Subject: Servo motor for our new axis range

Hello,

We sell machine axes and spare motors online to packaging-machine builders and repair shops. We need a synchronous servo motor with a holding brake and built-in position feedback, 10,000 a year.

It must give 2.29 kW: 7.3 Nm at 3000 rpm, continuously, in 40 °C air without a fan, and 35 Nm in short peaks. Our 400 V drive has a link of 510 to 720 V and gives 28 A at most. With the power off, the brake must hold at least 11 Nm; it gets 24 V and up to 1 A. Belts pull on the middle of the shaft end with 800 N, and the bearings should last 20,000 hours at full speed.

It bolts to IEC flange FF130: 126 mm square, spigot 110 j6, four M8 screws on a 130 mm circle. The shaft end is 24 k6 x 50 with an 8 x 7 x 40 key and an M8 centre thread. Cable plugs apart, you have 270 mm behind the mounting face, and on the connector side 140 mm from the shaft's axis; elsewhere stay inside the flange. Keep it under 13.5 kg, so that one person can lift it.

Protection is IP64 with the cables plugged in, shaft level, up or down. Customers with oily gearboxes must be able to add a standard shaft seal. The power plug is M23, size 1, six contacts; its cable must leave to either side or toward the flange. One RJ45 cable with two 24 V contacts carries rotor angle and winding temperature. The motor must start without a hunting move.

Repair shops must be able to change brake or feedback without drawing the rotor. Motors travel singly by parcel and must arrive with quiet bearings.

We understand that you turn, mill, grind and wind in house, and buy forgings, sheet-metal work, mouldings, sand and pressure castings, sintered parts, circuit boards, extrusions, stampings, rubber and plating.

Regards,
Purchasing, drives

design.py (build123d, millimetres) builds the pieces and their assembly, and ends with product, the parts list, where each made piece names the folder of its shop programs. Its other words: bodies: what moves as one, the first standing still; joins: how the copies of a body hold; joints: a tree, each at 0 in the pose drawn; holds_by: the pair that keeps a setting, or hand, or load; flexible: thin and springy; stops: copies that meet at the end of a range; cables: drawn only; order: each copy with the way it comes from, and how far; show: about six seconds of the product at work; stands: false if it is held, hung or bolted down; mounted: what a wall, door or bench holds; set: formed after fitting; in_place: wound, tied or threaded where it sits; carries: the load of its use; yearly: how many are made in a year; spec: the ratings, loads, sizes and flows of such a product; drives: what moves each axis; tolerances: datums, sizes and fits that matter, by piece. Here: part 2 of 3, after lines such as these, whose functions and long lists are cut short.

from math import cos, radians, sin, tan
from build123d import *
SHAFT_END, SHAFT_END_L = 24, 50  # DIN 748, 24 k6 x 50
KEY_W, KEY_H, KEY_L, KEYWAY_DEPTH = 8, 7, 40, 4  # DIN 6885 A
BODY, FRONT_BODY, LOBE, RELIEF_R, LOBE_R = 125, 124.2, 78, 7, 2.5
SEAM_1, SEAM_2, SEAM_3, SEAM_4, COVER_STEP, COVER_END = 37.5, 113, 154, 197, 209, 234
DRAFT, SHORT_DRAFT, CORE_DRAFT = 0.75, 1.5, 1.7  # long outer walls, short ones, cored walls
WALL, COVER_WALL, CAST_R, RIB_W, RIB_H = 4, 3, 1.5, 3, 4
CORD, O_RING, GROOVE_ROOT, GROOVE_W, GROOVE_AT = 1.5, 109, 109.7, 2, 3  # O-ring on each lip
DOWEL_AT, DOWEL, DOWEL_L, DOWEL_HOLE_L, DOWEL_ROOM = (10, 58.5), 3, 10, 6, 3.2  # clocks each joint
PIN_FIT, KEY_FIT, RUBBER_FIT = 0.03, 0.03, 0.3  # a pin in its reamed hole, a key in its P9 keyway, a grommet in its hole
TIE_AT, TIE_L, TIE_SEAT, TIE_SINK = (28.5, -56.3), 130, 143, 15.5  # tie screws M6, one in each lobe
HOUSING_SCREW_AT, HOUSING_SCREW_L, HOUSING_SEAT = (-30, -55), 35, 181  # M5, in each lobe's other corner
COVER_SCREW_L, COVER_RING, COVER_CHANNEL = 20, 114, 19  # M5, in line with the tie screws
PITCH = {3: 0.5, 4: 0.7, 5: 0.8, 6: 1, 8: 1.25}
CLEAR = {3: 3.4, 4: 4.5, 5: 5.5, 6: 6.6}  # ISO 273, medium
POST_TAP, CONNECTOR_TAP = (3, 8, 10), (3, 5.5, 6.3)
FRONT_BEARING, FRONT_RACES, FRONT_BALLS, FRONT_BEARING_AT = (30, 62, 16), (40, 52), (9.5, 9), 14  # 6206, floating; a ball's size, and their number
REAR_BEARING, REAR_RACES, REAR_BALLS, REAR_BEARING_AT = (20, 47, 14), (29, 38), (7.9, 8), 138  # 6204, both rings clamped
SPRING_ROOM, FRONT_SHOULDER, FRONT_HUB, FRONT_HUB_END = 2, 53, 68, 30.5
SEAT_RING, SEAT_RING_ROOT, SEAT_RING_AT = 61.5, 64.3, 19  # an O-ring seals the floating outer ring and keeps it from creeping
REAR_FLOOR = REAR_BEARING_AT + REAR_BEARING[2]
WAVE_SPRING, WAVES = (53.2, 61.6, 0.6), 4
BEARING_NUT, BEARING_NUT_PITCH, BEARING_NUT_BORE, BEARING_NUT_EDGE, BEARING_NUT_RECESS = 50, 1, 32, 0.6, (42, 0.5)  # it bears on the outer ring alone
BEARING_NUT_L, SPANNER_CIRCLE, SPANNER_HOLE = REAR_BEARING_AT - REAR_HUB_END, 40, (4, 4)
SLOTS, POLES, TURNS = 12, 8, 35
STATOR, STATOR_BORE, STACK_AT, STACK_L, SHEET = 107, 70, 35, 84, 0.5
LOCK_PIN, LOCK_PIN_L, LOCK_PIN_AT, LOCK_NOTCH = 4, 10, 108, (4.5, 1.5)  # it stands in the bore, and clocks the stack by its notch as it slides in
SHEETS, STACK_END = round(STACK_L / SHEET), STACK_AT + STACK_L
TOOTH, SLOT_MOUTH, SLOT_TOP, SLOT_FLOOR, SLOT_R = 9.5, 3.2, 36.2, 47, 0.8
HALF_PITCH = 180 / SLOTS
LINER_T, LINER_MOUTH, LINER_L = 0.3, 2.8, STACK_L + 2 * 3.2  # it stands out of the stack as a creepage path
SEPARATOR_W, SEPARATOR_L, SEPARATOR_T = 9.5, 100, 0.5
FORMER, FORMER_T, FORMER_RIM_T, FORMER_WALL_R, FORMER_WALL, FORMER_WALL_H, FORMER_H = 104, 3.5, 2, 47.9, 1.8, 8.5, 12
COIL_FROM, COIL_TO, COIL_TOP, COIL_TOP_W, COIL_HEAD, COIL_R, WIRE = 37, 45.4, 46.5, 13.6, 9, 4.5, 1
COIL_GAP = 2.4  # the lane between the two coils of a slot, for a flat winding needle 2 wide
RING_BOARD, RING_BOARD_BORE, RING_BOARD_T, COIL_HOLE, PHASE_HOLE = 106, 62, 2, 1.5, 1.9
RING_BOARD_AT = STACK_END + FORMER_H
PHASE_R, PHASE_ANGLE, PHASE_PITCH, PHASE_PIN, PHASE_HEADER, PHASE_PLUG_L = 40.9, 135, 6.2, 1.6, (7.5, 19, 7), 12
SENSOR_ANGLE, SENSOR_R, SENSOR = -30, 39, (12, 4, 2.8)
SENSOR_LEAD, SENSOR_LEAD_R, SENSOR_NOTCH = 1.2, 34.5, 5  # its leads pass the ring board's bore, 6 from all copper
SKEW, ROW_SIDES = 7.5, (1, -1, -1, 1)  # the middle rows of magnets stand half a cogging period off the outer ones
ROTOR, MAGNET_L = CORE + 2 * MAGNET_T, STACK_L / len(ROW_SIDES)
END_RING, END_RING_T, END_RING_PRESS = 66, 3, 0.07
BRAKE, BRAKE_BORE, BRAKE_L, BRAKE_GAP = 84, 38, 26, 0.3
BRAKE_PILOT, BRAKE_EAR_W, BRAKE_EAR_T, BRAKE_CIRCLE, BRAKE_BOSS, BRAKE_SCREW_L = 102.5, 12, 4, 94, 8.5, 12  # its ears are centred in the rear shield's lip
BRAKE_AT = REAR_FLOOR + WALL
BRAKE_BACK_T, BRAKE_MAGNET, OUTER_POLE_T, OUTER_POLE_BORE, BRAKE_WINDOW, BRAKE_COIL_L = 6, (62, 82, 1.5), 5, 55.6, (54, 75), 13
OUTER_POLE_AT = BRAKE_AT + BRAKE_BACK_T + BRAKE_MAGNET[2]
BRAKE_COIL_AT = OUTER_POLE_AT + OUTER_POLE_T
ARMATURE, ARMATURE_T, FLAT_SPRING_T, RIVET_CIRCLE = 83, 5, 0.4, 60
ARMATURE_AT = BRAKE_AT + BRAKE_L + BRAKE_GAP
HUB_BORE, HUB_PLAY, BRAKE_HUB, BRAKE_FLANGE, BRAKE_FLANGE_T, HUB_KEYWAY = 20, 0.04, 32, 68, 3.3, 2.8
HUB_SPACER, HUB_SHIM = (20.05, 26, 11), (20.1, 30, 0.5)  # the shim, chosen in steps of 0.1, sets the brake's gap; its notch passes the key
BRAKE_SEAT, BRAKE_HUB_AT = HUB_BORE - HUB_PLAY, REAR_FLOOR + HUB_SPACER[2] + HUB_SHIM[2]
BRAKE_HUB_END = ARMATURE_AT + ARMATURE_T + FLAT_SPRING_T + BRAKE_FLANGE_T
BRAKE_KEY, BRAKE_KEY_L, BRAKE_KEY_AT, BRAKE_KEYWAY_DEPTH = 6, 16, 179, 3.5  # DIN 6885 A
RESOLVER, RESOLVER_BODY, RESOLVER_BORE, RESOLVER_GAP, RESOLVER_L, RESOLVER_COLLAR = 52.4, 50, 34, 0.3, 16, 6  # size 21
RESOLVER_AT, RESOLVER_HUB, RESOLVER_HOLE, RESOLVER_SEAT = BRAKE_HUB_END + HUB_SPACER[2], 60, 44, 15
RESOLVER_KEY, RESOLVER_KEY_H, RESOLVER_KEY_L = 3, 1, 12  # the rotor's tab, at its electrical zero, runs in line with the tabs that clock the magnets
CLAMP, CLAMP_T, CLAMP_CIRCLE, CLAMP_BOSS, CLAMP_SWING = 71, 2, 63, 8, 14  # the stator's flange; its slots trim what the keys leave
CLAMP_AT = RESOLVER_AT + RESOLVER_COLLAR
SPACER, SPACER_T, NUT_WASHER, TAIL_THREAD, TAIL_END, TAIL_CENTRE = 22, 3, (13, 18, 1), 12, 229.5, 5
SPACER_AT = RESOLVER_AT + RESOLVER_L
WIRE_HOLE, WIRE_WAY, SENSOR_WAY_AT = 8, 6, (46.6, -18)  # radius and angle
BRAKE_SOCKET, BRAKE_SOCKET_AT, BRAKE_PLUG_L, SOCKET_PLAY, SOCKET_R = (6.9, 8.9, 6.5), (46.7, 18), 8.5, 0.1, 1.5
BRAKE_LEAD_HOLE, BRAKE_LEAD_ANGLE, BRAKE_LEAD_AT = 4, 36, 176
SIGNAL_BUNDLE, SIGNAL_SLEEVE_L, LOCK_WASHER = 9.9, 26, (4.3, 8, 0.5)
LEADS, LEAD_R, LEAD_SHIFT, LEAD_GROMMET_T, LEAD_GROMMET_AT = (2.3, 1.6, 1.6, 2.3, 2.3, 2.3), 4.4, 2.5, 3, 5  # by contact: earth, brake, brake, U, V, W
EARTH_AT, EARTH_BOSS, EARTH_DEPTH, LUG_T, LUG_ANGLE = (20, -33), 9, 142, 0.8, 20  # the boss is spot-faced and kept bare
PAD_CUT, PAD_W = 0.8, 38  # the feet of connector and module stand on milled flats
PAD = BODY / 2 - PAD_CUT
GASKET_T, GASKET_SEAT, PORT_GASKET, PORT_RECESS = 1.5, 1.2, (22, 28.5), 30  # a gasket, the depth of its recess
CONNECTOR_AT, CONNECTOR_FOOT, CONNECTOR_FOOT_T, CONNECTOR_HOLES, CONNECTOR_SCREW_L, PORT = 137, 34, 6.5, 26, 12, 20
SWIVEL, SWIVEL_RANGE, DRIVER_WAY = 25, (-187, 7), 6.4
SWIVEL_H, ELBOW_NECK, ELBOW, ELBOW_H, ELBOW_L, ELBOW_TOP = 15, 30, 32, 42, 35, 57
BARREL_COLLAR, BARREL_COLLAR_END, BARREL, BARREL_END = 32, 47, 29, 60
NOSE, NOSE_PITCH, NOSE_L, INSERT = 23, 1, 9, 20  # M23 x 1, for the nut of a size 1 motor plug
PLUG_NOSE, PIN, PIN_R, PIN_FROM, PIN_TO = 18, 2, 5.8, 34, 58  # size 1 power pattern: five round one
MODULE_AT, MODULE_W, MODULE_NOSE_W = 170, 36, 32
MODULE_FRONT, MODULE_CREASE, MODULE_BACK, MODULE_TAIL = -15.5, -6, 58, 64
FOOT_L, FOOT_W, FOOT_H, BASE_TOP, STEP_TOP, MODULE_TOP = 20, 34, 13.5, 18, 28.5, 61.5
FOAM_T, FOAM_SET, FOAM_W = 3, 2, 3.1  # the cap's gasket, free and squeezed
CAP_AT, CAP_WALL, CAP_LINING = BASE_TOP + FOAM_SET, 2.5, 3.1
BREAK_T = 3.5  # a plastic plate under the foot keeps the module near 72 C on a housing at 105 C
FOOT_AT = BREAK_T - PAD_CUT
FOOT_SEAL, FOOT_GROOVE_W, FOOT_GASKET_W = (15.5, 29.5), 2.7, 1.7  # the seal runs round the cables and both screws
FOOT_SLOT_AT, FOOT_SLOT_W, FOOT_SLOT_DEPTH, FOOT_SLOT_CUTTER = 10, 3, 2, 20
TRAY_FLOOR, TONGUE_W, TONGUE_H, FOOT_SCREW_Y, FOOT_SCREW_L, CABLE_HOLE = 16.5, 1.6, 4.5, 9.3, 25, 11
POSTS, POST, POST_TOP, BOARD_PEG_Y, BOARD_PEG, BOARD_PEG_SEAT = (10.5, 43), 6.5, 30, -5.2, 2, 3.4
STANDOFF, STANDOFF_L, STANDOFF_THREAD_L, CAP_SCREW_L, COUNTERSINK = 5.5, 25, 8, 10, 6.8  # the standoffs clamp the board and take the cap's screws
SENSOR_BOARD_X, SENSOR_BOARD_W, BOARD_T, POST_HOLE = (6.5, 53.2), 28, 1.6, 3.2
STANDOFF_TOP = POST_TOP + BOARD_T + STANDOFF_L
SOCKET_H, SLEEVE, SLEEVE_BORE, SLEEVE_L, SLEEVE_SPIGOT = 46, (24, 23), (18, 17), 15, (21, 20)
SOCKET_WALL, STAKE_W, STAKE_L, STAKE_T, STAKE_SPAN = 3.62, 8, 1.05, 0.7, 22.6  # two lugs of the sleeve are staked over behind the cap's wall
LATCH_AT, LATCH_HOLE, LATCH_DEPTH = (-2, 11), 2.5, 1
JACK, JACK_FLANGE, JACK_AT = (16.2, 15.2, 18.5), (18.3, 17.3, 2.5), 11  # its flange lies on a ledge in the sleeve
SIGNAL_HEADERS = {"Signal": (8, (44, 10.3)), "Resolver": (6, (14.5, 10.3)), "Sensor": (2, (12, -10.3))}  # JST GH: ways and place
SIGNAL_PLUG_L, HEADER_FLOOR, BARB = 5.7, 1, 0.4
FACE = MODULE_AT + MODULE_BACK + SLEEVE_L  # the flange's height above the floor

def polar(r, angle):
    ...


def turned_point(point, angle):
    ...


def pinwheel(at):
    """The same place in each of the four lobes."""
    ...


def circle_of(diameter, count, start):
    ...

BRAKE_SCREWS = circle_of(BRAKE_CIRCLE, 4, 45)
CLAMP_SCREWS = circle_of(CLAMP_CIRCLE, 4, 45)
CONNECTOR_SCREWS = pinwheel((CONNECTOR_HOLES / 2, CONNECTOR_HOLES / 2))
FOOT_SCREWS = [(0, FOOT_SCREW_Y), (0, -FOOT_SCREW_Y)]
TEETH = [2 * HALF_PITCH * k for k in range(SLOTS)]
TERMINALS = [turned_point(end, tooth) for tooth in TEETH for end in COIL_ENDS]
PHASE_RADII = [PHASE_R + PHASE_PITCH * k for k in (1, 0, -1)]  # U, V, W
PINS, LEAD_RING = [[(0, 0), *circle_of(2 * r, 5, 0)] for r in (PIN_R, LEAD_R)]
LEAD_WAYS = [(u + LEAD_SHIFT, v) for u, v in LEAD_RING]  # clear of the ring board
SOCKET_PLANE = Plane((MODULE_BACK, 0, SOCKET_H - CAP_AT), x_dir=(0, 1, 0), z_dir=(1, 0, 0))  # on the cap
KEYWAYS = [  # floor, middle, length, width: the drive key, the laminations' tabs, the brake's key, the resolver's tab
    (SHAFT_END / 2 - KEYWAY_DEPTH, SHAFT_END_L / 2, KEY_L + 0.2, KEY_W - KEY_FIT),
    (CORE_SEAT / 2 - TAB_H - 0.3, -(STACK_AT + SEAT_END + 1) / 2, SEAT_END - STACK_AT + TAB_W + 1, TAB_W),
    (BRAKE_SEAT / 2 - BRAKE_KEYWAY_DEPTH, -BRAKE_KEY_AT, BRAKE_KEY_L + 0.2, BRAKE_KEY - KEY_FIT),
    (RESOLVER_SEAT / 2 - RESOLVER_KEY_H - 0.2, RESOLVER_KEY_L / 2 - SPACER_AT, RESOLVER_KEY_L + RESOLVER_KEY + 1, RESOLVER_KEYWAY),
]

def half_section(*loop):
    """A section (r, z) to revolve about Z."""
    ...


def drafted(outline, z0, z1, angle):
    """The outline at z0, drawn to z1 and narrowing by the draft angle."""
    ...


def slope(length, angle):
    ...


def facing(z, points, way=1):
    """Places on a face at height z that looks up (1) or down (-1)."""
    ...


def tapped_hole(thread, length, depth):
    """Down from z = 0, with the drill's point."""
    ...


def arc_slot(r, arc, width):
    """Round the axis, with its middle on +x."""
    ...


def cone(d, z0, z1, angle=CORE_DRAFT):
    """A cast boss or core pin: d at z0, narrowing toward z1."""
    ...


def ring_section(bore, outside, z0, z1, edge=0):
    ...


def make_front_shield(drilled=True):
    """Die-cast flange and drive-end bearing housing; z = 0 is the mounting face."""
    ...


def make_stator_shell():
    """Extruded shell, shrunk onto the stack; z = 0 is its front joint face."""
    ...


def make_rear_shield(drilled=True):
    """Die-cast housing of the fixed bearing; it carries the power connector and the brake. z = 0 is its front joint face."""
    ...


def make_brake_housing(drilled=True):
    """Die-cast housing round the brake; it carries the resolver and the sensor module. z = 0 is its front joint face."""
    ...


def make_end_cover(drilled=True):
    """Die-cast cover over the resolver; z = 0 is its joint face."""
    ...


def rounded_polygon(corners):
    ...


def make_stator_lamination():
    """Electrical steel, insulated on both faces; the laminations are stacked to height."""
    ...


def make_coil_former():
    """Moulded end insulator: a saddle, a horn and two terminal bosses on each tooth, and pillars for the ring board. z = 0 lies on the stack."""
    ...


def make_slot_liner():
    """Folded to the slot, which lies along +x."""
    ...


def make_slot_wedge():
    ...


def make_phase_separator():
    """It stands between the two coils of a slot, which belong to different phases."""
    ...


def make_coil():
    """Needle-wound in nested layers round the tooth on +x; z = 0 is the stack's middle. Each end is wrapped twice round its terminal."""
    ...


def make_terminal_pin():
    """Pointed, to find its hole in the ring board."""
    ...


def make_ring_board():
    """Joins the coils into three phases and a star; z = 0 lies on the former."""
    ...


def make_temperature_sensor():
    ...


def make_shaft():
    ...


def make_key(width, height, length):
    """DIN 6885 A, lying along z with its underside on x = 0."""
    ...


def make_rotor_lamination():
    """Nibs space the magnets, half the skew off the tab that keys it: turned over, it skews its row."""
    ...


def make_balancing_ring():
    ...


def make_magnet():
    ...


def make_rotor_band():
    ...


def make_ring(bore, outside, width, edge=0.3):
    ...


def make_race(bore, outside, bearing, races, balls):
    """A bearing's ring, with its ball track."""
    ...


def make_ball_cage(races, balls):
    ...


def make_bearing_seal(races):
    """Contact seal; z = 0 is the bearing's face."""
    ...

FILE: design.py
def make_bearing_nut():
    """Ring nut with two holes for a pin spanner."""
    r, R, c, (recess, sunk), (pin, depth) = BEARING_NUT_BORE / 2, BEARING_NUT / 2, BEARING_NUT_EDGE, BEARING_NUT_RECESS, SPANNER_HOLE
    with BuildPart() as nut:
        revolve(half_section((r, sunk), (recess / 2, sunk), (recess / 2, 0), (R - c, 0), (R, c), (R, BEARING_NUT_L - c), (R - c, BEARING_NUT_L), (r, BEARING_NUT_L)), Axis.Z)
        hole = revolve(half_section((0, 0), (pin / 2, 0), (pin / 2, -depth), (0, -depth - slope(pin / 2, 31))), Axis.Z, mode=Mode.PRIVATE)
        with Locations(*facing(BEARING_NUT_L, circle_of(SPANNER_CIRCLE, 2, 0))):
            add(hole, mode=Mode.SUBTRACT)
    return nut.part


def make_wave_spring():
    """It is 4.3 high when free, and presses with 178 N"""
    bore, outside, t = WAVE_SPRING
    wave = lambda d: [(*polar(d / 2, a), (SPRING_ROOM - t + 0.2) / 2 * (1 + cos(radians(WAVES * a))) - 0.2) for a in range(0, 360, 9)]
    with BuildPart() as spring:
        strip = Face.make_surface_from_curves(*[Edge.make_spline(wave(d), periodic=True) for d in (bore, outside)])
        add(Solid.extrude(strip, (0, 0, t)))
    return spring.part


def make_o_ring(bore):
    with BuildPart() as ring:
        Torus((bore + CORD) / 2, CORD / 2)
    return ring.part


# ================================================================ brake and resolver
def make_brake_poles():
    """Back plate with its ears, and the inner pole; z = 0 is the mounting face, the pole's face looks down."""
    with BuildPart() as poles:
        with BuildSketch():
            with PolarLocations(0, 2, 45, 180):
                Rectangle(BRAKE_PILOT, BRAKE_EAR_W)
            Circle(BRAKE_PILOT / 2, mode=Mode.INTERSECT)
            Circle(BRAKE / 2 - 1, mode=Mode.SUBTRACT)
            with Locations(*BRAKE_SCREWS):
                Circle(CLEAR[4] / 2, mode=Mode.SUBTRACT)
        extrude(amount=-BRAKE_EAR_T)
        revolve(ring_section(BRAKE_BORE, BRAKE, -BRAKE_BACK_T, 0), Axis.Z)
        revolve(ring_section(BRAKE_BORE, BRAKE_WINDOW[0], -BRAKE_L, 0), Axis.Z)
    return poles.part


def make_outer_pole():
    """A cup round the coil, which only the magnet joins to the back plate; z = 0 lies on the magnet."""
    face = OUTER_POLE_AT - BRAKE_AT - BRAKE_L
    with BuildPart() as pole:
        revolve(ring_section(OUTER_POLE_BORE, BRAKE, -OUTER_POLE_T, 0), Axis.Z)
        revolve(ring_section(BRAKE_WINDOW[1], BRAKE, face, 0), Axis.Z)
        with BuildSketch(Plane.YZ.rotated((0, 0, BRAKE_LEAD_ANGLE))):
            with Locations((0, OUTER_POLE_AT - BRAKE_LEAD_AT)):
                Circle(BRAKE_LEAD_HOLE / 2)
        extrude(amount=BRAKE / 2, mode=Mode.SUBTRACT)
    return pole.part


def make_armature():
    with BuildPart() as armature:
        revolve(ring_section(BRAKE_BORE, ARMATURE, -ARMATURE_T, 0, 0.3), Axis.Z)
        with BuildSketch(Plane.XY.offset(-ARMATURE_T)):
            with PolarLocations(RIVET_CIRCLE / 2, 3):
                Circle(3.5)
        extrude(amount=2, mode=Mode.SUBTRACT)
    return armature.part


def make_flat_spring():
    """Riveted in turn to the armature and the hub; it draws the armature off the poles."""
    with BuildPart() as spring:
        revolve(ring_section(RIVET_CIRCLE - 8, RIVET_CIRCLE + 8, -FLAT_SPRING_T, 0), Axis.Z)
        with PolarLocations(RIVET_CIRCLE / 2, 3):
            Cylinder(2.75, 1.4, align=(Align.CENTER, Align.CENTER, Align.MIN))
        with Locations((0, 0, -FLAT_SPRING_T)), PolarLocations(RIVET_CIRCLE / 2, 3, 60):
            Cylinder(2.75, 1.4, align=(Align.CENTER, Align.CENTER, Align.MAX))
    return spring.part


def make_brake_hub():
    """z = 0 is its end toward the bearing."""
    r, end = HUB_BORE / 2, BRAKE_HUB_AT - BRAKE_HUB_END
    with BuildPart() as hub:
        revolve(half_section((r + 0.3, 0), (BRAKE_HUB / 2, 0), (BRAKE_HUB / 2, end + BRAKE_FLANGE_T), (BRAKE_FLANGE / 2, end + BRAKE_FLANGE_T), (BRAKE_FLANGE / 2, end), (r, end), (r, -0.3)), Axis.Z)
        with BuildSketch():
            with Locations((r, 0)):
                Rectangle(2 * HUB_KEYWAY, BRAKE_KEY + 0.02)
            with PolarLocations(RIVET_CIRCLE / 2, 3, 60):
                Circle(3.2)
        extrude(amount=end, mode=Mode.SUBTRACT)
    return hub.part


def make_hub_spacer():
    """Brass, so that it leads no flux from the brake into the bearing or the resolver."""
    with BuildPart() as spacer:
        revolve(ring_section(*HUB_SPACER[:2], 0, HUB_SPACER[2], 0.3), Axis.Z)
    return spacer.part


def make_hub_shim():
    bore, outside, t = HUB_SHIM
    with BuildPart() as shim:
        with BuildSketch():
            Circle(outside / 2)
            Circle(bore / 2, mode=Mode.SUBTRACT)
            with Locations((bore / 2, 0)):
                RectangleRounded(2 * HUB_KEYWAY, BRAKE_KEY + 0.6, 0.5, mode=Mode.SUBTRACT)
        extrude(amount=t)
    return shim.part


def make_resolver_rotor():
    """z = 0 is its rear face."""
    with BuildPart() as rotor:
        revolve(ring_section(RESOLVER_SEAT + 0.02, RESOLVER_BORE - 2 * RESOLVER_GAP, 0, RESOLVER_L, 0.3), Axis.Z)
        with BuildSketch():
            with Locations((RESOLVER_SEAT / 2, 0)):
                Rectangle(2 * RESOLVER_KEY_H, RESOLVER_KEY - 0.04)
        extrude(amount=RESOLVER_KEY_L)
    return rotor.part


def make_resolver_stator():
    """z = 0 is the end of its pilot."""
    r, flange = RESOLVER_BORE / 2, -RESOLVER_COLLAR
    with BuildPart() as stator:
        revolve(half_section((r, 0), (RESOLVER / 2 - 0.3, 0), (RESOLVER / 2, -0.3), (RESOLVER / 2, flange), (CLAMP / 2, flange), (CLAMP / 2, flange - CLAMP_T),
                             (RESOLVER_BODY / 2, flange - CLAMP_T), (RESOLVER_BODY / 2, -RESOLVER_L), (r + 6, -RESOLVER_L), (r + 6, 3 - RESOLVER_L), (r, 3 - RESOLVER_L)), Axis.Z)
        with BuildSketch(Plane.XY.offset(flange)):
            with PolarLocations(0, len(CLAMP_SCREWS), 45):
                add(arc_slot(CLAMP_CIRCLE / 2, CLAMP_SWING, 3.2))
        extrude(amount=-CLAMP_T, mode=Mode.SUBTRACT)
    return stator.part


def make_resolver_winding():
    """The stator's sixteen coil heads."""
    with BuildPart() as winding:
        with BuildSketch():
            Circle(RESOLVER_BORE / 2 + 6)
            Circle(RESOLVER_BORE / 2 + 4.5, mode=Mode.SUBTRACT)
            with PolarLocations(RESOLVER_BORE / 2 + 2.9, 16):
                RectangleRounded(4.4, 5.5, 1.2)
        extrude(amount=2.6)
    return winding.part


def make_resolver_spacer():
    with BuildPart() as spacer:
        revolve(ring_section(TAIL_THREAD + 0.1, SPACER, 0, SPACER_T, 0.3), Axis.Z)
    return spacer.part


# ================================================================ wiring
def plug_outline(header):
    across, along, _ = header
    with BuildSketch() as outline:
        Rectangle(across - 1.4, along - 2)
        with Locations((across / 2 - 0.7, 0)):  # key
            Rectangle(0.8, along / 3)
    return outline.sketch


def make_header(size, corner=0.2):
    """Upright, keyed and latching; its ways stand in a row along y."""
    across, along, height = size
    with BuildPart() as header:
        with BuildSketch():
            RectangleRounded(across, along, corner)
        extrude(amount=height)
        with BuildSketch(Plane.XY.offset(HEADER_FLOOR)):
            add(plug_outline(size))
        extrude(amount=height, mode=Mode.SUBTRACT)
        with Locations((-across / 2, 0, HEADER_FLOOR + 1.4)):  # window for the plug's latch
            Box(2, along / 3 + 0.2, 1.3, mode=Mode.SUBTRACT)
    return header.part


def make_plug(header, length):
    across, along, _ = header
    with BuildPart() as plug:
        extrude(plug_outline(header), amount=length)
        with BuildSketch(Plane.XZ):  # latch
            with Locations((0.7 - across / 2, 2)):
                Polygon((0, 0), (-BARB, 0), (0, -3 * BARB), align=None)
        extrude(amount=along / 6, both=True)
    return plug.part


def signal_header_size(ways):
    """JST GH."""
    return 4.25, 1.25 * ways + 3.25, 4.2


def make_phase_header():
    with BuildPart() as header:
        add(make_header(PHASE_HEADER))
        with BuildSketch():
            with GridLocations(0, PHASE_PITCH, 1, len(PHASE_RADII)):
                Circle(PHASE_PIN / 2)
        extrude(amount=-RING_BOARD_T - 0.5)
    return header.part


def make_brake_socket():
    """It snaps into the rear shield's floor from the winding's side; z = 0 lies on the floor."""
    across, along, _ = BRAKE_SOCKET
    with BuildPart() as socket:
        with BuildSketch():
            RectangleRounded(across + 1.4, along + 1.4, SOCKET_R)
        extrude(amount=-2)
        with BuildSketch():
            RectangleRounded(across, along, SOCKET_R)
        extrude(amount=WALL)
        with Locations((0, 0, WALL)):
            add(make_header(BRAKE_SOCKET, SOCKET_R))
        with BuildSketch(Plane.YZ):
            with Locations((along / 2, WALL)):
                Polygon((0, 0), (BARB + SOCKET_PLAY, 0), (0, 4 * BARB), align=None)
            mirror(about=Plane.YZ)
        extrude(amount=across / 2 - SOCKET_R, both=True)
    return socket.part


def make_earth_lug():
    """Crimped ring terminal; its barrel lies along +x."""
    with BuildPart() as lug:
        with BuildSketch():
            Circle(4)
            Rectangle(9, 3.4, align=(Align.MIN, Align.CENTER))
            Circle(4.3 / 2, mode=Mode.SUBTRACT)
        extrude(amount=LUG_T)
        with BuildSketch(Plane.YZ.offset(5)):
            with Locations((0, 1.9)):
                Circle(1.7)
        extrude(amount=5)
    return lug.part


def make_wire_grommet():
    """z = 0 lies on the wall."""
    with BuildPart() as grommet:
        r, R = WIRE_WAY / 2, (WIRE_HOLE + RUBBER_FIT) / 2
        revolve(half_section((r, 1), (R + 1, 1), (R + 1, 0), (R, 0), (R, 0.5 - WALL), (R - 0.3, 0.1 - WALL), (r, 0.1 - WALL)), Axis.Z)
    return grommet.part


# ================================================================ power connector; z stands out of the housing, the mouth looks along -y
def mouth_plane(distance):
    return Plane((0, -distance, ELBOW_H), x_dir=(1, 0, 0), z_dir=(0, -1, 0))


def make_connector_gasket():
    with BuildPart() as gasket:
        with BuildSketch():
            Circle(PORT_GASKET[1] / 2)
            Circle(PORT_GASKET[0] / 2, mode=Mode.SUBTRACT)
        extrude(amount=GASKET_T)
    return gasket.part


def make_lead_grommet():
    """Squeezed into the port, it grips each lead, so that the swivel pulls on no solder joint"""
    with BuildPart() as grommet:
        with BuildSketch():
            Circle((PORT + RUBBER_FIT) / 2)
            for way, d in zip(LEAD_WAYS, LEADS):
                with Locations(way):
                    Circle(d / 2, mode=Mode.SUBTRACT)
        extrude(amount=LEAD_GROMMET_T)
    return grommet.part


def make_connector_foot():
    with BuildPart() as foot:
        with BuildSketch(Plane.XY.offset(-PAD_CUT)):
            RectangleRounded(CONNECTOR_FOOT, CONNECTOR_FOOT, 2)
        extrude(amount=PAD_CUT + SWIVEL_H)
        revolve(half_section((0, -PAD_CUT), (CONNECTOR_FOOT, -PAD_CUT), (CONNECTOR_FOOT, CONNECTOR_FOOT_T), (21, CONNECTOR_FOOT_T), (ELBOW / 2, SWIVEL_H - 1.5), (ELBOW / 2, SWIVEL_H), (0, SWIVEL_H)),
                Axis.Z, mode=Mode.INTERSECT)
        with Locations(*facing(SWIVEL_H, CONNECTOR_SCREWS)):
            CounterBoreHole(CLEAR[3] / 2, DRIVER_WAY / 2, SWIVEL_H - CONNECTOR_FOOT_T)
        with Locations((0, 0, SWIVEL_H)):
            CounterBoreHole(PORT / 2, SWIVEL / 2, 8)
    return foot.part


def make_connector_elbow():
    with BuildPart() as elbow:
        revolve(half_section((0, SWIVEL_H - 8), (SWIVEL / 2 - 0.03, SWIVEL_H - 8), (SWIVEL / 2 - 0.03, SWIVEL_H), (ELBOW_NECK / 2, SWIVEL_H), (ELBOW_NECK / 2, 27), (ELBOW / 2, 29.5),
                             (ELBOW / 2, ELBOW_TOP - 7), (ELBOW / 2 - 4, ELBOW_TOP - 2), (0, ELBOW_TOP - 2)), Axis.Z)
        with BuildSketch(mouth_plane(0)):
            RegularPolygon(ELBOW / 2 - 0.6, 12, major_radius=False, rotation=15)
        extrude(amount=ELBOW_L - 4)
        with BuildSketch(mouth_plane(ELBOW_L - 4)):
            Circle(ELBOW / 2)
        extrude(amount=4)
        with BuildSketch(mouth_plane(-14)):  # ridge along the top
            with Locations((0, ELBOW_TOP - ELBOW_H - 2.5)):
                RectangleRounded(13, 7, 1.5)
        extrude(amount=14 + ELBOW_L - 4)
        with BuildSketch(Plane.XY.offset(SWIVEL_H + 1)):  # web under the barrel
            with Locations((0, -15)):
                RectangleRounded(15, 16, 3)
        extrude(amount=14)
        with BuildSketch(Plane.XY.offset(SWIVEL_H)):  # grooves for the screwdriver
            with Locations(*CONNECTOR_SCREWS):
                Circle(DRIVER_WAY / 2)
        extrude(amount=ELBOW_TOP, mode=Mode.SUBTRACT)
        with BuildSketch():
            Circle(PORT / 2 + 0.5)
        extrude(amount=ELBOW_H + 9, mode=Mode.SUBTRACT)
        with BuildSketch(mouth_plane(0)):
            Circle(8.8)
        extrude(amount=18, mode=Mode.SUBTRACT)
        with BuildSketch(mouth_plane(18)):
            Circle(INSERT / 2)
        extrude(amount=ELBOW_L, mode=Mode.SUBTRACT)
    return elbow.part


def make_connector_barrel():
    """Along z from the elbow's end: groove, collar, spanner flats, and the threaded nose."""
    collar, end = BARREL_COLLAR_END - ELBOW_L, BARREL_END - ELBOW_L
    with BuildPart() as barrel:
        revolve(half_section((INSERT / 2, 0), (BARREL / 2, 0), (BARREL / 2, 2), (BARREL_COLLAR / 2, 2), (BARREL_COLLAR / 2, collar - 1), (BARREL / 2, collar), (BARREL / 2, end - NOSE_L - 0.5),
                             (BARREL / 2 - 0.5, end - NOSE_L), (NOSE / 2, end - NOSE_L), (NOSE / 2, end - 0.5), (NOSE / 2 - 0.5, end), (INSERT / 2, end)), Axis.Z)
        with Locations((0, 0, collar + 1)), PolarLocations(BARREL / 2 - 0.7, 3, 150):
            Box(3, 12, end, align=(Align.MIN, Align.CENTER, Align.MIN), mode=Mode.SUBTRACT)
    return barrel.part


def make_connector_insert():
    lip, rim = BARREL_END - ELBOW_L, NOSE / 2 - 0.8
    end = lip + 0.4
    with BuildPart() as insert:
        revolve(half_section((0, 2), (INSERT / 2, 2), (INSERT / 2, lip), (rim, lip), (rim, end), (PLUG_NOSE / 2 + 0.5, end), (PLUG_NOSE / 2, end - 0.5), (PLUG_NOSE / 2, end - 13), (0, end - 13)), Axis.Z)
        with Locations((-PLUG_NOSE / 2, 0, end - 13)):  # coding rib
            Box(1.8, 2, 11, align=(Align.CENTER, Align.CENTER, Align.MIN))
        with Locations(*PINS):
            Hole(PIN / 2)
    return insert.part


def make_connector_pin():
    with BuildPart() as pin:
        Cylinder(PIN / 2, PIN_TO - PIN_FROM, align=(Align.CENTER, Align.CENTER, Align.MIN))
        fillet(pin.edges().sort_by(Axis.Z)[-1], 0.8)
    return pin.part


# ================================================================ sensor module; z stands out of the housing, x runs to the rear
def module_outline(inset=0, back=MODULE_TAIL):
    half = [(MODULE_FRONT + inset, MODULE_NOSE_W / 2 - inset + 0.2 * inset, 0), (MODULE_CREASE, MODULE_W / 2 - inset, 0), (back - inset, MODULE_W / 2 - inset, 0)]
    radii = [max(3 - inset, 1.5), 0, max(2 - inset, 1.5)]
    half = [(x, y, r) for (x, y, _), r in zip(half, radii)]
    return rounded_polygon([(x, -y, r) for x, y, r in half] + half[::-1])


def foot_seal_outline(beside):
    """The outline that runs so far outside the middle of the foot's seal."""
    with BuildSketch() as outline:
        RectangleRounded(FOOT_SEAL[0] + 2 * beside, FOOT_SEAL[1] + 2 * beside, 2.5 + beside)
    return outline.sketch


def make_foot_gasket():
    with BuildPart() as gasket:
        with BuildSketch():
            add(foot_seal_outline(FOOT_GASKET_W / 2))
            add(foot_seal_outline(-FOOT_GASKET_W / 2), mode=Mode.SUBTRACT)
        extrude(amount=GASKET_T)
    return gasket.part


def foot_groove(z):
    """The room for a foot gasket, in an underside at z."""
    return drafted(foot_seal_outline(FOOT_GROOVE_W / 2), z, z + GASKET_SEAT, 3) - drafted(foot_seal_outline(-FOOT_GROOVE_W / 2), z + GASKET_SEAT, z, 3)


def make_thermal_break():
    """Moulded plate between housing and foot."""
    with BuildPart() as plate:
        with BuildSketch(mode=Mode.PRIVATE) as outline:
            RectangleRounded(FOOT_L + 0.4, FOOT_W + 0.4, 2.2)
        add(drafted(outline.sketch, 0, BREAK_T, SHORT_DRAFT))
        add(foot_groove(0), mode=Mode.SUBTRACT)
        add(cone(CABLE_HOLE + 0.1, BREAK_T, 0, 1), mode=Mode.SUBTRACT)
        with Locations(*FOOT_SCREWS):
            add(cone(CLEAR[4] + 0.1, BREAK_T, 0, 1), mode=Mode.SUBTRACT)
    return plate.part

def make_module_base(drilled=True):
    """Die-cast tray on a foot, with two posts and two pegs for the board."""
    spread = 2 * slope(POST_TOP - TRAY_FLOOR, 2.5)
    with BuildPart() as base:
        add(drafted(module_outline(), BASE_TOP, FOOT_H, SHORT_DRAFT))
        with BuildSketch(mode=Mode.PRIVATE) as foot:
            RectangleRounded(FOOT_L + 0.8, FOOT_W + 0.8, 2.4)
        add(drafted(foot.sketch, FOOT_H, FOOT_AT, SHORT_DRAFT))
        add(foot_groove(FOOT_AT), mode=Mode.SUBTRACT)
        add(drafted(module_outline(FOAM_W + 0.1), BASE_TOP, BASE_TOP + TONGUE_H, 3))
        add(drafted(module_outline(FOAM_W + 0.1 + TONGUE_W), BASE_TOP + TONGUE_H, TRAY_FLOOR, 3), mode=Mode.SUBTRACT)
        with BuildSketch(mode=Mode.PRIVATE) as web:  # from each post to its peg
            with Locations((0, BOARD_PEG_Y / 2)):
                SlotCenterToCenter(-BOARD_PEG_Y, BOARD_PEG_SEAT + spread, rotation=90)
        with Locations(*[(x, 0) for x in POSTS]):
            add(cone(POST + spread, TRAY_FLOOR, POST_TOP, 2.5))
            add(drafted(web.sketch, TRAY_FLOOR, POST_TOP, 2.5))
        with Locations(*[(x, BOARD_PEG_Y) for x in POSTS]):
            add(cone(BOARD_PEG, POST_TOP, POST_TOP + BOARD_T + 1, 5))
        if drilled:
            with Locations(*facing(POST_TOP, [(x, 0) for x in POSTS])):
                add(tapped_hole(*POST_TAP), mode=Mode.SUBTRACT)
            with BuildSketch(Plane.XY.offset(FOOT_AT)):
                Circle(CABLE_HOLE / 2)
                with Locations(*FOOT_SCREWS):
                    Circle(CLEAR[4] / 2)
            extrude(amount=TRAY_FLOOR - FOOT_AT, mode=Mode.SUBTRACT)
            with BuildSketch(Plane.XY.offset(FOOT_SLOT_AT)):  # lever slots in the foot
                with GridLocations(0, FOOT_W + FOOT_SLOT_CUTTER - 2 * FOOT_SLOT_DEPTH, 1, 2):
                    Circle(FOOT_SLOT_CUTTER / 2)
            extrude(amount=FOOT_SLOT_W, mode=Mode.SUBTRACT)
    return base.part


def make_cap_gasket():
    with BuildPart() as gasket:
        with BuildSketch():
            add(module_outline())
            add(module_outline(FOAM_W), mode=Mode.SUBTRACT)
        extrude(amount=FOAM_T)
    return gasket.part


def make_module_cap(drilled=True):
    """Die-cast cap with the socket's window; z = 0 is its mouth."""
    top, step, seat = MODULE_TOP - CAP_AT, STEP_TOP - CAP_AT, STANDOFF_TOP - CAP_AT
    with BuildPart() as cap:
        add(drafted(module_outline(), 0, top, DRAFT))
        with BuildSketch(Plane.XZ):
            Polygon((MODULE_BACK, step + 0.3), (MODULE_TAIL, step), (MODULE_TAIL, top), (MODULE_BACK, top), align=None)
        extrude(amount=MODULE_W, both=True, mode=Mode.SUBTRACT)
        fillet([e for e in cap.edges().group_by(Axis.Z)[-1] if e.center().X < MODULE_BACK - 2], 1.2)
        add(drafted(module_outline(CAP_WALL + 0.3), 0, step - CAP_WALL, 3), mode=Mode.SUBTRACT)
        add(drafted(module_outline(CAP_LINING, MODULE_BACK), step - CAP_WALL, top - CAP_WALL, SHORT_DRAFT), mode=Mode.SUBTRACT)
        with Locations(*[(x, 0) for x in POSTS]):
            add(cone(POST + 1, top - CAP_WALL, seat, 5))
        with BuildSketch(mode=Mode.PRIVATE) as window:
            RectangleRounded(*SLEEVE_SPIGOT, 3)
        add(SOCKET_PLANE.location * drafted(window.sketch, 0, -2 * CAP_WALL, 3), mode=Mode.SUBTRACT)
        if drilled:
            with Locations(*facing(top, [(x, 0) for x in POSTS])):
                CounterSinkHole(CLEAR[3] / 2, COUNTERSINK / 2, top - seat, 90)
    return cap.part


def make_socket_sleeve(drilled=True, staked=True):
    """Holds the jack, and takes the sealed RJ45 plug, which shuts the module and latches in the blind side holes; z = 0 lies on the cap."""
    with BuildPart() as sleeve:
        with BuildSketch(mode=Mode.PRIVATE) as outside:
            RectangleRounded(*SLEEVE, 4)
        add(drafted(outside.sketch, 0, SLEEVE_L, 1))
        with BuildSketch(mode=Mode.PRIVATE) as spigot:
            RectangleRounded(SLEEVE_SPIGOT[0] - 0.06, SLEEVE_SPIGOT[1] - 0.06, 3)
        add(drafted(spigot.sketch, 0, -CAP_WALL, 3))
        band = Box(SLEEVE[0], STAKE_W, 2 * SLEEVE_L, mode=Mode.PRIVATE)
        add(drafted(spigot.sketch, 0, -SOCKET_WALL - (STAKE_T / 2 if staked else STAKE_L), 3) & band)
        if staked:
            with Locations(Pos(0, 0, -SOCKET_WALL) * Rot(-SHORT_DRAFT, 0, 0)):
                Box(STAKE_SPAN, STAKE_W, STAKE_T, align=(Align.CENTER, Align.CENTER, Align.MAX))
        with BuildSketch(mode=Mode.PRIVATE) as bore:
            RectangleRounded(SLEEVE_BORE[0] + 0.8, SLEEVE_BORE[1] + 0.8, 2)
        add(drafted(bore.sketch, SLEEVE_L, JACK_AT, SHORT_DRAFT), mode=Mode.SUBTRACT)
        with BuildSketch(mode=Mode.PRIVATE) as seat:
            RectangleRounded(JACK[0] + 0.7, JACK[1] + 0.7, 1.5)
        add(drafted(seat.sketch, JACK_AT, -SOCKET_WALL - STAKE_L, 1), mode=Mode.SUBTRACT)
        if drilled:
            r, floor = LATCH_HOLE / 2, -LATCH_DEPTH - slope(LATCH_AT[1], 1)
            dimple = revolve(half_section((0, 0), (r, 0), (r, floor), (0, floor - slope(r, 31))), Axis.Z, mode=Mode.PRIVATE)
            with Locations(*[Pos(side * SLEEVE[0] / 2, *LATCH_AT) * Rot(0, side * 90, 0) for side in (1, -1)]):
                add(dimple, mode=Mode.SUBTRACT)
    return sleeve.part


def sensor_board_outline():
    (x0, x1), y = SENSOR_BOARD_X, SENSOR_BOARD_W / 2
    half = [(x0, y), (x1 - 1, y), (x1, y - 1)]
    return [(x, -v) for x, v in half] + half[::-1]


def make_sensor_board():
    with BuildPart() as board:
        with BuildSketch():
            Polygon(*sensor_board_outline(), align=None)
            with Locations(*[(x, 0) for x in POSTS]):
                Circle(POST_HOLE / 2, mode=Mode.SUBTRACT)
            with Locations(*[(x, BOARD_PEG_Y) for x in POSTS]):
                Circle(BOARD_PEG / 2 + 0.1, mode=Mode.SUBTRACT)
        extrude(amount=BOARD_T)
    return board.part


def make_signal_jack():
    """Screened RJ45 panel jack."""
    width, height, length = JACK
    with BuildPart() as jack:
        with BuildSketch():
            RectangleRounded(*JACK_FLANGE[:2], 2)
        extrude(amount=JACK_FLANGE[2])
        with BuildSketch():
            RectangleRounded(width, height, 1.5)
        extrude(amount=-length)
        with BuildSketch(Plane.YZ):
            with Locations((height / 2, -JACK_AT - CAP_WALL)):
                Polygon((0, 0), (0, -5 * BARB), (BARB + 0.2, 0), align=None)
            mirror(about=Plane.YZ)
        extrude(amount=width / 4, both=True)
        with BuildSketch(Plane.XY.offset(JACK_FLANGE[2])):
            with Locations((0, -1)):
                Rectangle(11.9, 6.9)  # IEC 60603-7
            with Locations((0, 3.6)):
                Rectangle(6.2, 3.4)
            with Locations((-4.8, 3.4), (4.8, 3.4)):  # ways to the two contacts for 24 V
                Rectangle(1.2, 2)
        extrude(amount=-14, mode=Mode.SUBTRACT)
    return jack.part


# ================================================================ screws and pins
def make_cap_screw(d, length):
    """ISO 4762."""
    head, key = {3: (5.5, 2.5), 4: (7, 3), 5: (8.5, 4), 6: (10, 5)}[d]
    c = 0.6 * PITCH[d]
    with BuildPart() as screw:
        revolve(half_section((0, -length), (d / 2 - c, -length), (d / 2, c - length), (d / 2, 0), (head / 2, 0), (head / 2, 0.9 * d), (0.45 * head, d), (0, d)), Axis.Z)
        with BuildSketch(Plane.XY.offset(d)):
            RegularPolygon(key / 2, 6, major_radius=False)
        extrude(amount=-0.55 * d, mode=Mode.SUBTRACT)
    return screw.part


def make_pan_screw(length):
    """ISO 7045, M3."""
    with BuildPart() as screw:
        revolve(half_section((0, -length), (1.15, -length), (1.5, 0.35 - length), (1.5, 0), (2.8, 0), (2.8, 1.1), (2.3, 1.9), (1.6, 2.4), (0, 2.4)), Axis.Z)
        with BuildSketch(Plane.XY.offset(2.4)):
            Rectangle(3, 0.7)
            Rectangle(0.7, 3)
        extrude(amount=-1.4, mode=Mode.SUBTRACT)
    return screw.part


def make_countersunk_screw(length):
    """ISO 10642, M3."""
    with BuildPart() as screw:
        revolve(half_section((0, -length), (1.2, -length), (1.5, 0.3 - length), (1.5, -1.86), (3.36, 0), (0, 0)), Axis.Z)
        with BuildSketch():
            RegularPolygon(1, 6, major_radius=False)
        extrude(amount=-1.3, mode=Mode.SUBTRACT)
    return screw.part


def make_standoff():
    """M3, male below and female above"""
    with BuildPart() as standoff:
        with BuildSketch():
            RegularPolygon(STANDOFF / 2, 6, major_radius=False)
        extrude(amount=STANDOFF_L)
        revolve(half_section((0, 0), (1.5, 0), (1.5, 0.3 - STANDOFF_THREAD_L), (1.2, -STANDOFF_THREAD_L), (0, -STANDOFF_THREAD_L)), Axis.Z)
        with Locations((0, 0, STANDOFF_L)):
            Hole(3 / 2, STANDOFF_THREAD_L)
    return standoff.part


def make_resolver_nut():
    """ISO 4035, M12 x 1."""
    with BuildPart() as nut:
        with BuildSketch():
            RegularPolygon(9, 6, major_radius=False)
        extrude(amount=6)
        revolve(half_section((6, 0), (9, 0), (10.5, 1.2), (10.5, 4.8), (9, 6), (6, 6)), Axis.Z, mode=Mode.INTERSECT)
    return nut.part


def make_dowel(d, length):
    """ISO 2338."""
    r, c = d / 2, d / 10
    with BuildPart() as dowel:
        revolve(half_section((0, 0), (r - c, 0), (r, c), (r, length - c), (r - c, length), (0, length)), Axis.Z)
    return dowel.part


# ================================================================ places
def at(depth, x=0, y=0, turn=0):
    return Pos(x, y, FACE - depth) * Rot(0, 0, turn)


def rearward(depth, x=0, y=0, turn=0):
    """The same place, with the piece's +z toward the rear."""
    return at(depth, x, y, turn) * Rot(180, 0, 0)


def rotor_sheet(k):
    """The laminations under the middle rows of magnets lie turned over."""
    depth = STACK_AT + SHEET * k
    return at(depth + SHEET) if ROW_SIDES[int(SHEET * k / MAGNET_L)] > 0 else rearward(depth)


CONNECTOR = at(CONNECTOR_AT, BODY / 2) * Rot(0, 90, 0)
MOUTH = CONNECTOR * mouth_plane(ELBOW_L).location
MODULE = at(MODULE_AT, BODY / 2) * Rot(0, 90, 0)
ON_BOARD = MODULE * Pos(0, 0, POST_TOP + BOARD_T)
SOCKET = MODULE * Pos(0, 0, CAP_AT) * SOCKET_PLANE.location
HEADER_PLACES = {name: ON_BOARD * Pos(*place) * Rot(0, 0, 90) for name, (_, place) in SIGNAL_HEADERS.items()}
HEADER_SIZES = {name: signal_header_size(ways) for name, (ways, _) in SIGNAL_HEADERS.items()}
PHASE_PLACE = rearward(RING_BOARD_AT + RING_BOARD_T, *polar(PHASE_R, PHASE_ANGLE), PHASE_ANGLE + 90)
BRAKE_SOCKET_PLACE = rearward(REAR_FLOOR, *polar(*BRAKE_SOCKET_AT), BRAKE_SOCKET_AT[1])
PLUGGED = Pos(0, 0, HEADER_FLOOR)
SEAMS = (SEAM_1, SEAM_2, SEAM_3, SEAM_4)
MAGNETS = [(STACK_AT + MAGNET_L * (row + 1), 360 / POLES * (k + 0.5) + side * SKEW / 2) for k in range(POLES) for row, side in enumerate(ROW_SIDES)]  # north and south outward in turn

if __name__ == "__main__":
    stator_lamination, rotor_lamination, magnet = make_stator_lamination(), make_rotor_lamination(), make_magnet()
    former, liner, wedge, separator, coil = make_coil_former(), make_slot_liner(), make_slot_wedge(), make_phase_separator(), make_coil()
    balancing_ring, o_ring, pin, hub_spacer = make_balancing_ring(), make_o_ring(O_RING), make_connector_pin(), make_hub_spacer()
    dowel, terminal, standoff, foot_gasket = make_dowel(DOWEL, DOWEL_L), make_terminal_pin(), make_standoff(), make_foot_gasket()
    tie_screw, housing_screw, cover_screw = make_cap_screw(6, TIE_L), make_cap_screw(5, HOUSING_SCREW_L), make_cap_screw(5, COVER_SCREW_L)
    brake_screw, clamp_screw, foot_screw = make_cap_screw(4, BRAKE_SCREW_L), make_cap_screw(3, 8), make_cap_screw(4, FOOT_SCREW_L)
    connector_screw, cap_screw, toothed_washer = make_pan_screw(CONNECTOR_SCREW_L), make_countersunk_screw(CAP_SCREW_L), make_ring(*LOCK_WASHER, 0)
    front, rear = (FRONT_BEARING, FRONT_RACES, FRONT_BALLS), (REAR_BEARING, REAR_RACES, REAR_BALLS)
    front_seal, rear_seal, front_end = make_bearing_seal(FRONT_RACES), make_bearing_seal(REAR_RACES), FRONT_BEARING_AT + FRONT_BEARING[2]
    assembly = Compound(children=[
        at(0) * make_front_shield(),  # Front shield-1
        at(SEAM_1) * make_stator_shell(),  # Stator shell-1
        at(SEAM_2) * make_rear_shield(),  # Rear shield-1
        at(SEAM_3) * make_brake_housing(),  # Brake housing-1
        at(SEAM_4) * make_end_cover(),  # End cover-1
        at(SEAM_1 - GROOVE_AT) * o_ring,  # O-ring-1
        *[at(seam + GROOVE_AT) * o_ring for seam in SEAMS[1:]],  # O-ring
        *[at(seam + DOWEL_L / 2, *DOWEL_AT) * dowel for seam in SEAMS],  # Dowel
        *[rearward(TIE_SEAT, *p) * tie_screw for p in pinwheel(TIE_AT)],  # Tie screw
        *[rearward(HOUSING_SEAT, *p) * housing_screw for p in pinwheel(HOUSING_SCREW_AT)],  # Housing screw
        *[rearward(COVER_STEP, *p) * cover_screw for p in pinwheel(TIE_AT)],  # Cover screw
        *[at(STACK_AT + SHEET * (k + 1)) * stator_lamination for k in range(SHEETS)],  # Stator lamination
        at(LOCK_PIN_AT, 0, STATOR / 2 - LOCK_NOTCH[1] + 0.3) * Rot(-90, 0, 0) * make_dowel(LOCK_PIN, LOCK_PIN_L),  # Lock pin-1
        at(STACK_AT) * former,  # Coil former-1
        rearward(STACK_END) * former,  # Coil former-2
        *[rearward(STACK_END + FORMER_T, *p) * terminal for p in TERMINALS],  # Terminal pin
        *[at(STACK_AT + (STACK_L + LINER_L) / 2, turn=a + HALF_PITCH) * liner for a in TEETH],  # Slot liner
        *[at(STACK_AT + STACK_L / 2, turn=a + HALF_PITCH) * Pos(SLOT_TOP + LINER_T, 0, 0) * Rot(0, 90, 0) * wedge for a in TEETH],  # Slot wedge
        *[at(STACK_AT + STACK_L / 2, turn=a + HALF_PITCH) * Pos(SLOT_FLOOR - LINER_T - SEPARATOR_W / 2, SEPARATOR_T - COIL_GAP / 2, 0) * Rot(90, 0, 0) * separator for a in TEETH],  # Phase separator
        *[at(STACK_AT + STACK_L / 2, turn=a) * coil for a in TEETH],  # Coil
        rearward(STACK_END + COIL_HEAD, *polar(SENSOR_R, SENSOR_ANGLE), SENSOR_ANGLE) * make_temperature_sensor(),  # Temperature sensor-1
        rearward(RING_BOARD_AT) * make_ring_board(),  # Ring board-1
        PHASE_PLACE * make_phase_header(),  # Phase header-1
        PHASE_PLACE * PLUGGED * make_plug(PHASE_HEADER, PHASE_PLUG_L),  # Phase plug-1
        at(0) * make_shaft(),  # Shaft-1
        at(-SHAFT_END_L / 2, KEYWAYS[0][0]) * make_key(KEY_W, KEY_H, KEY_L),  # Drive key-1
        *[rotor_sheet(k) * rotor_lamination for k in range(SHEETS)],  # Rotor lamination
        *[at(depth) * balancing_ring for depth in (STACK_AT, STACK_END + END_RING_T)],  # Balancing ring
        *[at(depth, turn=a) * magnet for depth, a in MAGNETS],  # Magnet
        at(STACK_END) * make_rotor_band(),  # Rotor band-1
        at(FRONT_BEARING_AT) * make_wave_spring(),  # Wave spring-1
        at(SEAT_RING_AT) * make_o_ring(SEAT_RING),  # Bearing O-ring-1
        at(front_end) * make_race(FRONT_BEARING[0], FRONT_RACES[0], *front),  # Front bearing inner-1
        at(front_end) * make_race(FRONT_RACES[1], FRONT_BEARING[1], *front),  # Front bearing outer-1
        at(front_end - FRONT_BEARING[2] / 2) * make_ball_cage(FRONT_RACES, FRONT_BALLS),  # Front bearing balls-1
        *[place * front_seal for place in (at(FRONT_BEARING_AT), rearward(front_end))],  # Front bearing seal
        at(REAR_FLOOR) * make_race(REAR_BEARING[0], REAR_RACES[0], *rear),  # Rear bearing inner-1
        at(REAR_FLOOR) * make_race(REAR_RACES[1], REAR_BEARING[1], *rear),  # Rear bearing outer-1
        at(REAR_FLOOR - REAR_BEARING[2] / 2) * make_ball_cage(REAR_RACES, REAR_BALLS),  # Rear bearing balls-1
        *[place * rear_seal for place in (at(REAR_BEARING_AT), rearward(REAR_FLOOR))],  # Rear bearing seal
        at(REAR_BEARING_AT) * make_bearing_nut(),  # Bearing nut-1
        at(BRAKE_AT) * make_brake_poles(),  # Brake poles-1
        at(OUTER_POLE_AT) * make_ring(*BRAKE_MAGNET, 0),  # Brake magnet-1
        at(OUTER_POLE_AT) * make_outer_pole(),  # Brake outer pole-1
        rearward(BRAKE_COIL_AT) * make_ring(*BRAKE_WINDOW, BRAKE_COIL_L, 0),  # Brake coil-1
        *[rearward(BRAKE_AT + BRAKE_EAR_T, *p) * brake_screw for p in BRAKE_SCREWS],  # Brake screw
        at(ARMATURE_AT) * make_armature(),  # Brake armature-1
        at(ARMATURE_AT + ARMATURE_T) * make_flat_spring(),  # Brake flat spring-1
        at(BRAKE_HUB_AT) * make_brake_hub(),  # Brake hub-1
        *[rearward(depth) * hub_spacer for depth in (REAR_FLOOR, BRAKE_HUB_END)],  # Hub spacer
        at(BRAKE_HUB_AT) * make_hub_shim(),  # Hub shim-1
        at(BRAKE_KEY_AT, KEYWAYS[2][0]) * make_key(BRAKE_KEY, BRAKE_KEY, BRAKE_KEY_L),  # Brake key-1
        BRAKE_SOCKET_PLACE * make_brake_socket(),  # Brake socket-1
        BRAKE_SOCKET_PLACE * Pos(0, 0, WALL) * PLUGGED * make_plug(BRAKE_SOCKET, BRAKE_PLUG_L),  # Brake plug-1
        at(RESOLVER_AT) * make_resolver_stator(),  # Resolver stator-1
        rearward(SPACER_AT - 3) * make_resolver_winding(),  # Resolver winding-1
        at(SPACER_AT) * make_resolver_rotor(),  # Resolver rotor-1
        *[rearward(CLAMP_AT + CLAMP_T, *p) * clamp_screw for p in CLAMP_SCREWS],  # Resolver screw
        rearward(SPACER_AT) * make_resolver_spacer(),  # Resolver spacer-1
        rearward(SPACER_AT + SPACER_T) * make_ring(*NUT_WASHER, 0),  # Safety washer-1
        rearward(SPACER_AT + SPACER_T + NUT_WASHER[2]) * make_resolver_nut(),  # Resolver nut-1
        at(EARTH_DEPTH - LOCK_WASHER[2], *EARTH_AT, LUG_ANGLE) * make_earth_lug(),  # Earth lug-1
        *[at(depth, *EARTH_AT) * toothed_washer for depth in (EARTH_DEPTH, EARTH_DEPTH - LOCK_WASHER[2] - LUG_T)],  # Toothed washer
        at(EARTH_DEPTH - LUG_T - 2 * LOCK_WASHER[2], *EARTH_AT) * make_cap_screw(4, 8),  # Earth screw-1
        at(REAR_FLOOR, *polar(*SENSOR_WAY_AT)) * make_wire_grommet(),  # Wire grommet-1
        CONNECTOR * Pos(0, 0, -PAD_CUT - LEAD_GROMMET_AT) * make_lead_grommet(),  # Lead grommet-1
        MODULE * Pos(0, 0, TRAY_FLOOR + 1 - SIGNAL_SLEEVE_L) * make_ring(SIGNAL_BUNDLE, CABLE_HOLE + RUBBER_FIT, SIGNAL_SLEEVE_L),  # Signal sleeve-1
        CONNECTOR * Pos(0, 0, -PAD_CUT - GASKET_SEAT) * make_connector_gasket(),  # Connector gasket-1
        CONNECTOR * make_connector_foot(),  # Connector foot-1
        CONNECTOR * make_connector_elbow(),  # Connector elbow-1
        MOUTH * make_connector_barrel(),  # Connector barrel-1
        MOUTH * Pos(0, 0, -0.2) * make_ring(BARREL, BARREL_COLLAR + 0.6, 2.4, 0.6),  # Connector seal-1
        MOUTH * make_connector_insert(),  # Connector insert-1
        *[MOUTH * Pos(x, y, PIN_FROM - ELBOW_L) * pin for x, y in PINS],  # Connector pin
        *[CONNECTOR * Pos(x, y, CONNECTOR_FOOT_T) * connector_screw for x, y in CONNECTOR_SCREWS],  # Connector screw
        *[MODULE * Pos(0, 0, z) * foot_gasket for z in (-PAD_CUT, FOOT_AT)],  # Foot gasket
        MODULE * Pos(0, 0, -PAD_CUT) * make_thermal_break(),  # Thermal break-1
        MODULE * make_module_base(),  # Module base-1
        *[MODULE * Pos(x, y, TRAY_FLOOR) * foot_screw for x, y in FOOT_SCREWS],  # Foot screw
        MODULE * Pos(0, 0, BASE_TOP) * make_cap_gasket(),  # Cap gasket-1
        MODULE * Pos(0, 0, CAP_AT) * make_module_cap(),  # Module cap-1
        SOCKET * make_socket_sleeve(),  # Socket sleeve-1
        *[MODULE * Pos(x, 0, MODULE_TOP) * cap_screw for x in POSTS],  # Cap screw
        SOCKET * Pos(0, 0, JACK_AT) * make_signal_jack(),  # Signal jack-1
        MODULE * Pos(0, 0, POST_TOP) * make_sensor_board(),  # Sensor board-1
        *[ON_BOARD * Pos(x, 0, 0) * standoff for x in POSTS],  # Standoff
        HEADER_PLACES["Signal"] * make_header(HEADER_SIZES["Signal"]),  # Signal header-1
        HEADER_PLACES["Resolver"] * make_header(HEADER_SIZES["Resolver"]),  # Resolver header-1
        HEADER_PLACES["Sensor"] * make_header(HEADER_SIZES["Sensor"]),  # Sensor header-1
        HEADER_PLACES["Signal"] * PLUGGED * make_plug(HEADER_SIZES["Signal"], SIGNAL_PLUG_L),  # Signal plug-1
        HEADER_PLACES["Resolver"] * PLUGGED * make_plug(HEADER_SIZES["Resolver"], SIGNAL_PLUG_L),  # Resolver plug-1
        HEADER_PLACES["Sensor"] * PLUGGED * make_plug(HEADER_SIZES["Sensor"], SIGNAL_PLUG_L),  # Sensor plug-1
    ])


# ================================================================ product
def copies(name, count):
    return [f"{name}-{k + 1}" for k in range(count)]


def put(names, way, travel):
    return {"put": [names] if isinstance(names, str) else names, "from": way, "travel": travel}


def lead(d, colour, *points):
    """Each point: x, y, depth, direction, and the body if it isn't the housing."""
    return {"d": d, "finish": f"{colour} plastic", "through": [[body[0] if body else "housing", [x, y, FACE - depth], way] for x, y, depth, way, *body in points]}


def around(r, angle, depth, sense=-1):
    """A point of a lead that runs round the axis, clockwise (-1) seen from the drive end."""
    return (*polar(r, angle), depth, [*polar(1, angle + 90 * sense), 0])


def to_pin(number):
    """Out through the grommet in the port, up the connector's neck, round its elbow and into a contact."""
    (way_u, way_v), (u, v), (pin_u, pin_v) = LEAD_WAYS[number], LEAD_RING[number], PINS[number]
    return [(PAD - LEAD_GROMMET_AT, way_v, CONNECTOR_AT + way_u, OUT),
            (PAD, way_v, CONNECTOR_AT + way_u, OUT),
            (BODY / 2 + ELBOW_H - 12, v, CONNECTOR_AT + u, OUT, "connector"),
            (BODY / 2 + ELBOW_H + v, -12, CONNECTOR_AT + u, NEAR, "connector"),
            (BODY / 2 + ELBOW_H + v, -18, CONNECTOR_AT + u, NEAR, "connector"),
            (BODY / 2 + ELBOW_H + pin_v, -PIN_FROM, CONNECTOR_AT + pin_u, NEAR, "connector")]


def phase_lead(number, colour, r, *turn):
    """From the side of the phase plug round the bearing's hub: this arc is the slack to plug it in with the rear shield held off."""
    x, y = turned_point((r, 0.7 - PHASE_HEADER[0] / 2), PHASE_ANGLE)
    start = (x, y, RING_BOARD_AT + RING_BOARD_T + PHASE_PLUG_L - 2, [*polar(1, PHASE_ANGLE - 90), 0])
    return lead(LEADS[number], colour, start, around(r, 95, 140), around(r, 60, 138.5), *turn, *to_pin(number))


def brake_lead(colour, side):
    """From the coil through the outer pole to the brake's plug."""
    (r, angle), depth = BRAKE_SOCKET_AT, BRAKE_LEAD_AT + 0.9 * side
    exits = [(*polar(d / 2, BRAKE_LEAD_ANGLE), depth, [*polar(1, BRAKE_LEAD_ANGLE), 0]) for d in (BRAKE_WINDOW[1], BRAKE)]
    return lead(LEADS[1], colour, *exits, around(r + 0.8, BRAKE_LEAD_ANGLE - 7, depth), (*turned_point((r, -1.5 * side), angle), BRAKE_AT + HEADER_FLOOR + BRAKE_PLUG_L, FRONT))


def in_module(x, y, z, way):
    return BODY / 2 + z, y, MODULE_AT + x, way

def to_plug(x, y, name, outside=0):
    """Out through the module's foot at (x, y), and in an arch over the board's edge down into its plug; a core of a pair runs outside or inside that line."""
    plug_x, plug_y = SIGNAL_HEADERS[name][1]
    crown = in_module((x + plug_x) / 2, (y + plug_y) / 2, PLUG_TOP + 12 + outside, [0, plug_y - y, x - plug_x])
    return [*[in_module(x - outside, y, z, OUT) for z in (-4, TRAY_FLOOR, PLUG_TOP + 2)], crown, in_module(plug_x + outside, plug_y, PLUG_TOP, IN)]


def sensor_lead(colour, side):
    """From the winding head past the ring board, through the rear shield's grommet and beside the brake to the module."""
    apart = side * SENSOR_LEAD / 2
    start, way = [turned_point((r, apart), angle) for r, angle in ((SENSOR_LEAD_R, SENSOR_ANGLE), SENSOR_WAY_AT)]
    return lead(SENSOR_LEAD, colour, (*start, STACK_END + COIL_HEAD + SENSOR[2], BACK), (*start, RING_BOARD_AT + RING_BOARD_T, BACK), (*way, REAR_FLOOR - 1, BACK), (*way, BRAKE_AT + 2, BACK),
                (49, -6.5, MODULE_AT - 1.5 - apart, [0.65, 0.72, -0.2]), *to_plug(-1, -2.5, "Sensor", apart))


FRONT, BACK, OUT, IN, NEAR, FAR = [0, 0, 1], [0, 0, -1], [1, 0, 0], [-1, 0, 0], [0, -1, 0], [0, 1, 0]
PAINT, CORE_STEEL = "#b4b6b9 paint", "electrical steel M400-50A"
SLOT_LAMINATE = "PET film between aramid papers"  # class F; plain film would bear only 130 C
STATOR_SHEETS, ROTOR_SHEETS, MAGNET_COPIES = copies("Stator lamination", SHEETS), copies("Rotor lamination", SHEETS), copies("Magnet", len(MAGNETS))
COILS, LINERS, WEDGES, SEPARATORS = [copies(name, SLOTS) for name in ("Coil", "Slot liner", "Slot wedge", "Phase separator")]
PIN_COPIES, TERMINAL_COPIES = copies("Connector pin", len(PINS)), copies("Terminal pin", len(TERMINALS))
HEADER_COPIES, PLUG_COPIES = [[f"{name} {kind}-1" for name in SIGNAL_HEADERS] for kind in ("header", "plug")]
ELBOW_PARTS = ["Connector elbow-1", "Connector barrel-1", "Connector seal-1", "Connector insert-1", *PIN_COPIES]
ARMATURE_PARTS, BRAKE_PARTS = ["Brake hub-1", "Brake flat spring-1", "Brake armature-1"], ["Brake poles-1", "Brake magnet-1", "Brake outer pole-1", "Brake coil-1"]
FRONT_BEARING_PARTS, REAR_BEARING_PARTS = [[f"{end} bearing {part}" for part in ("inner-1", "outer-1", "balls-1", "seal-1", "seal-2")] for end in ("Front", "Rear")]
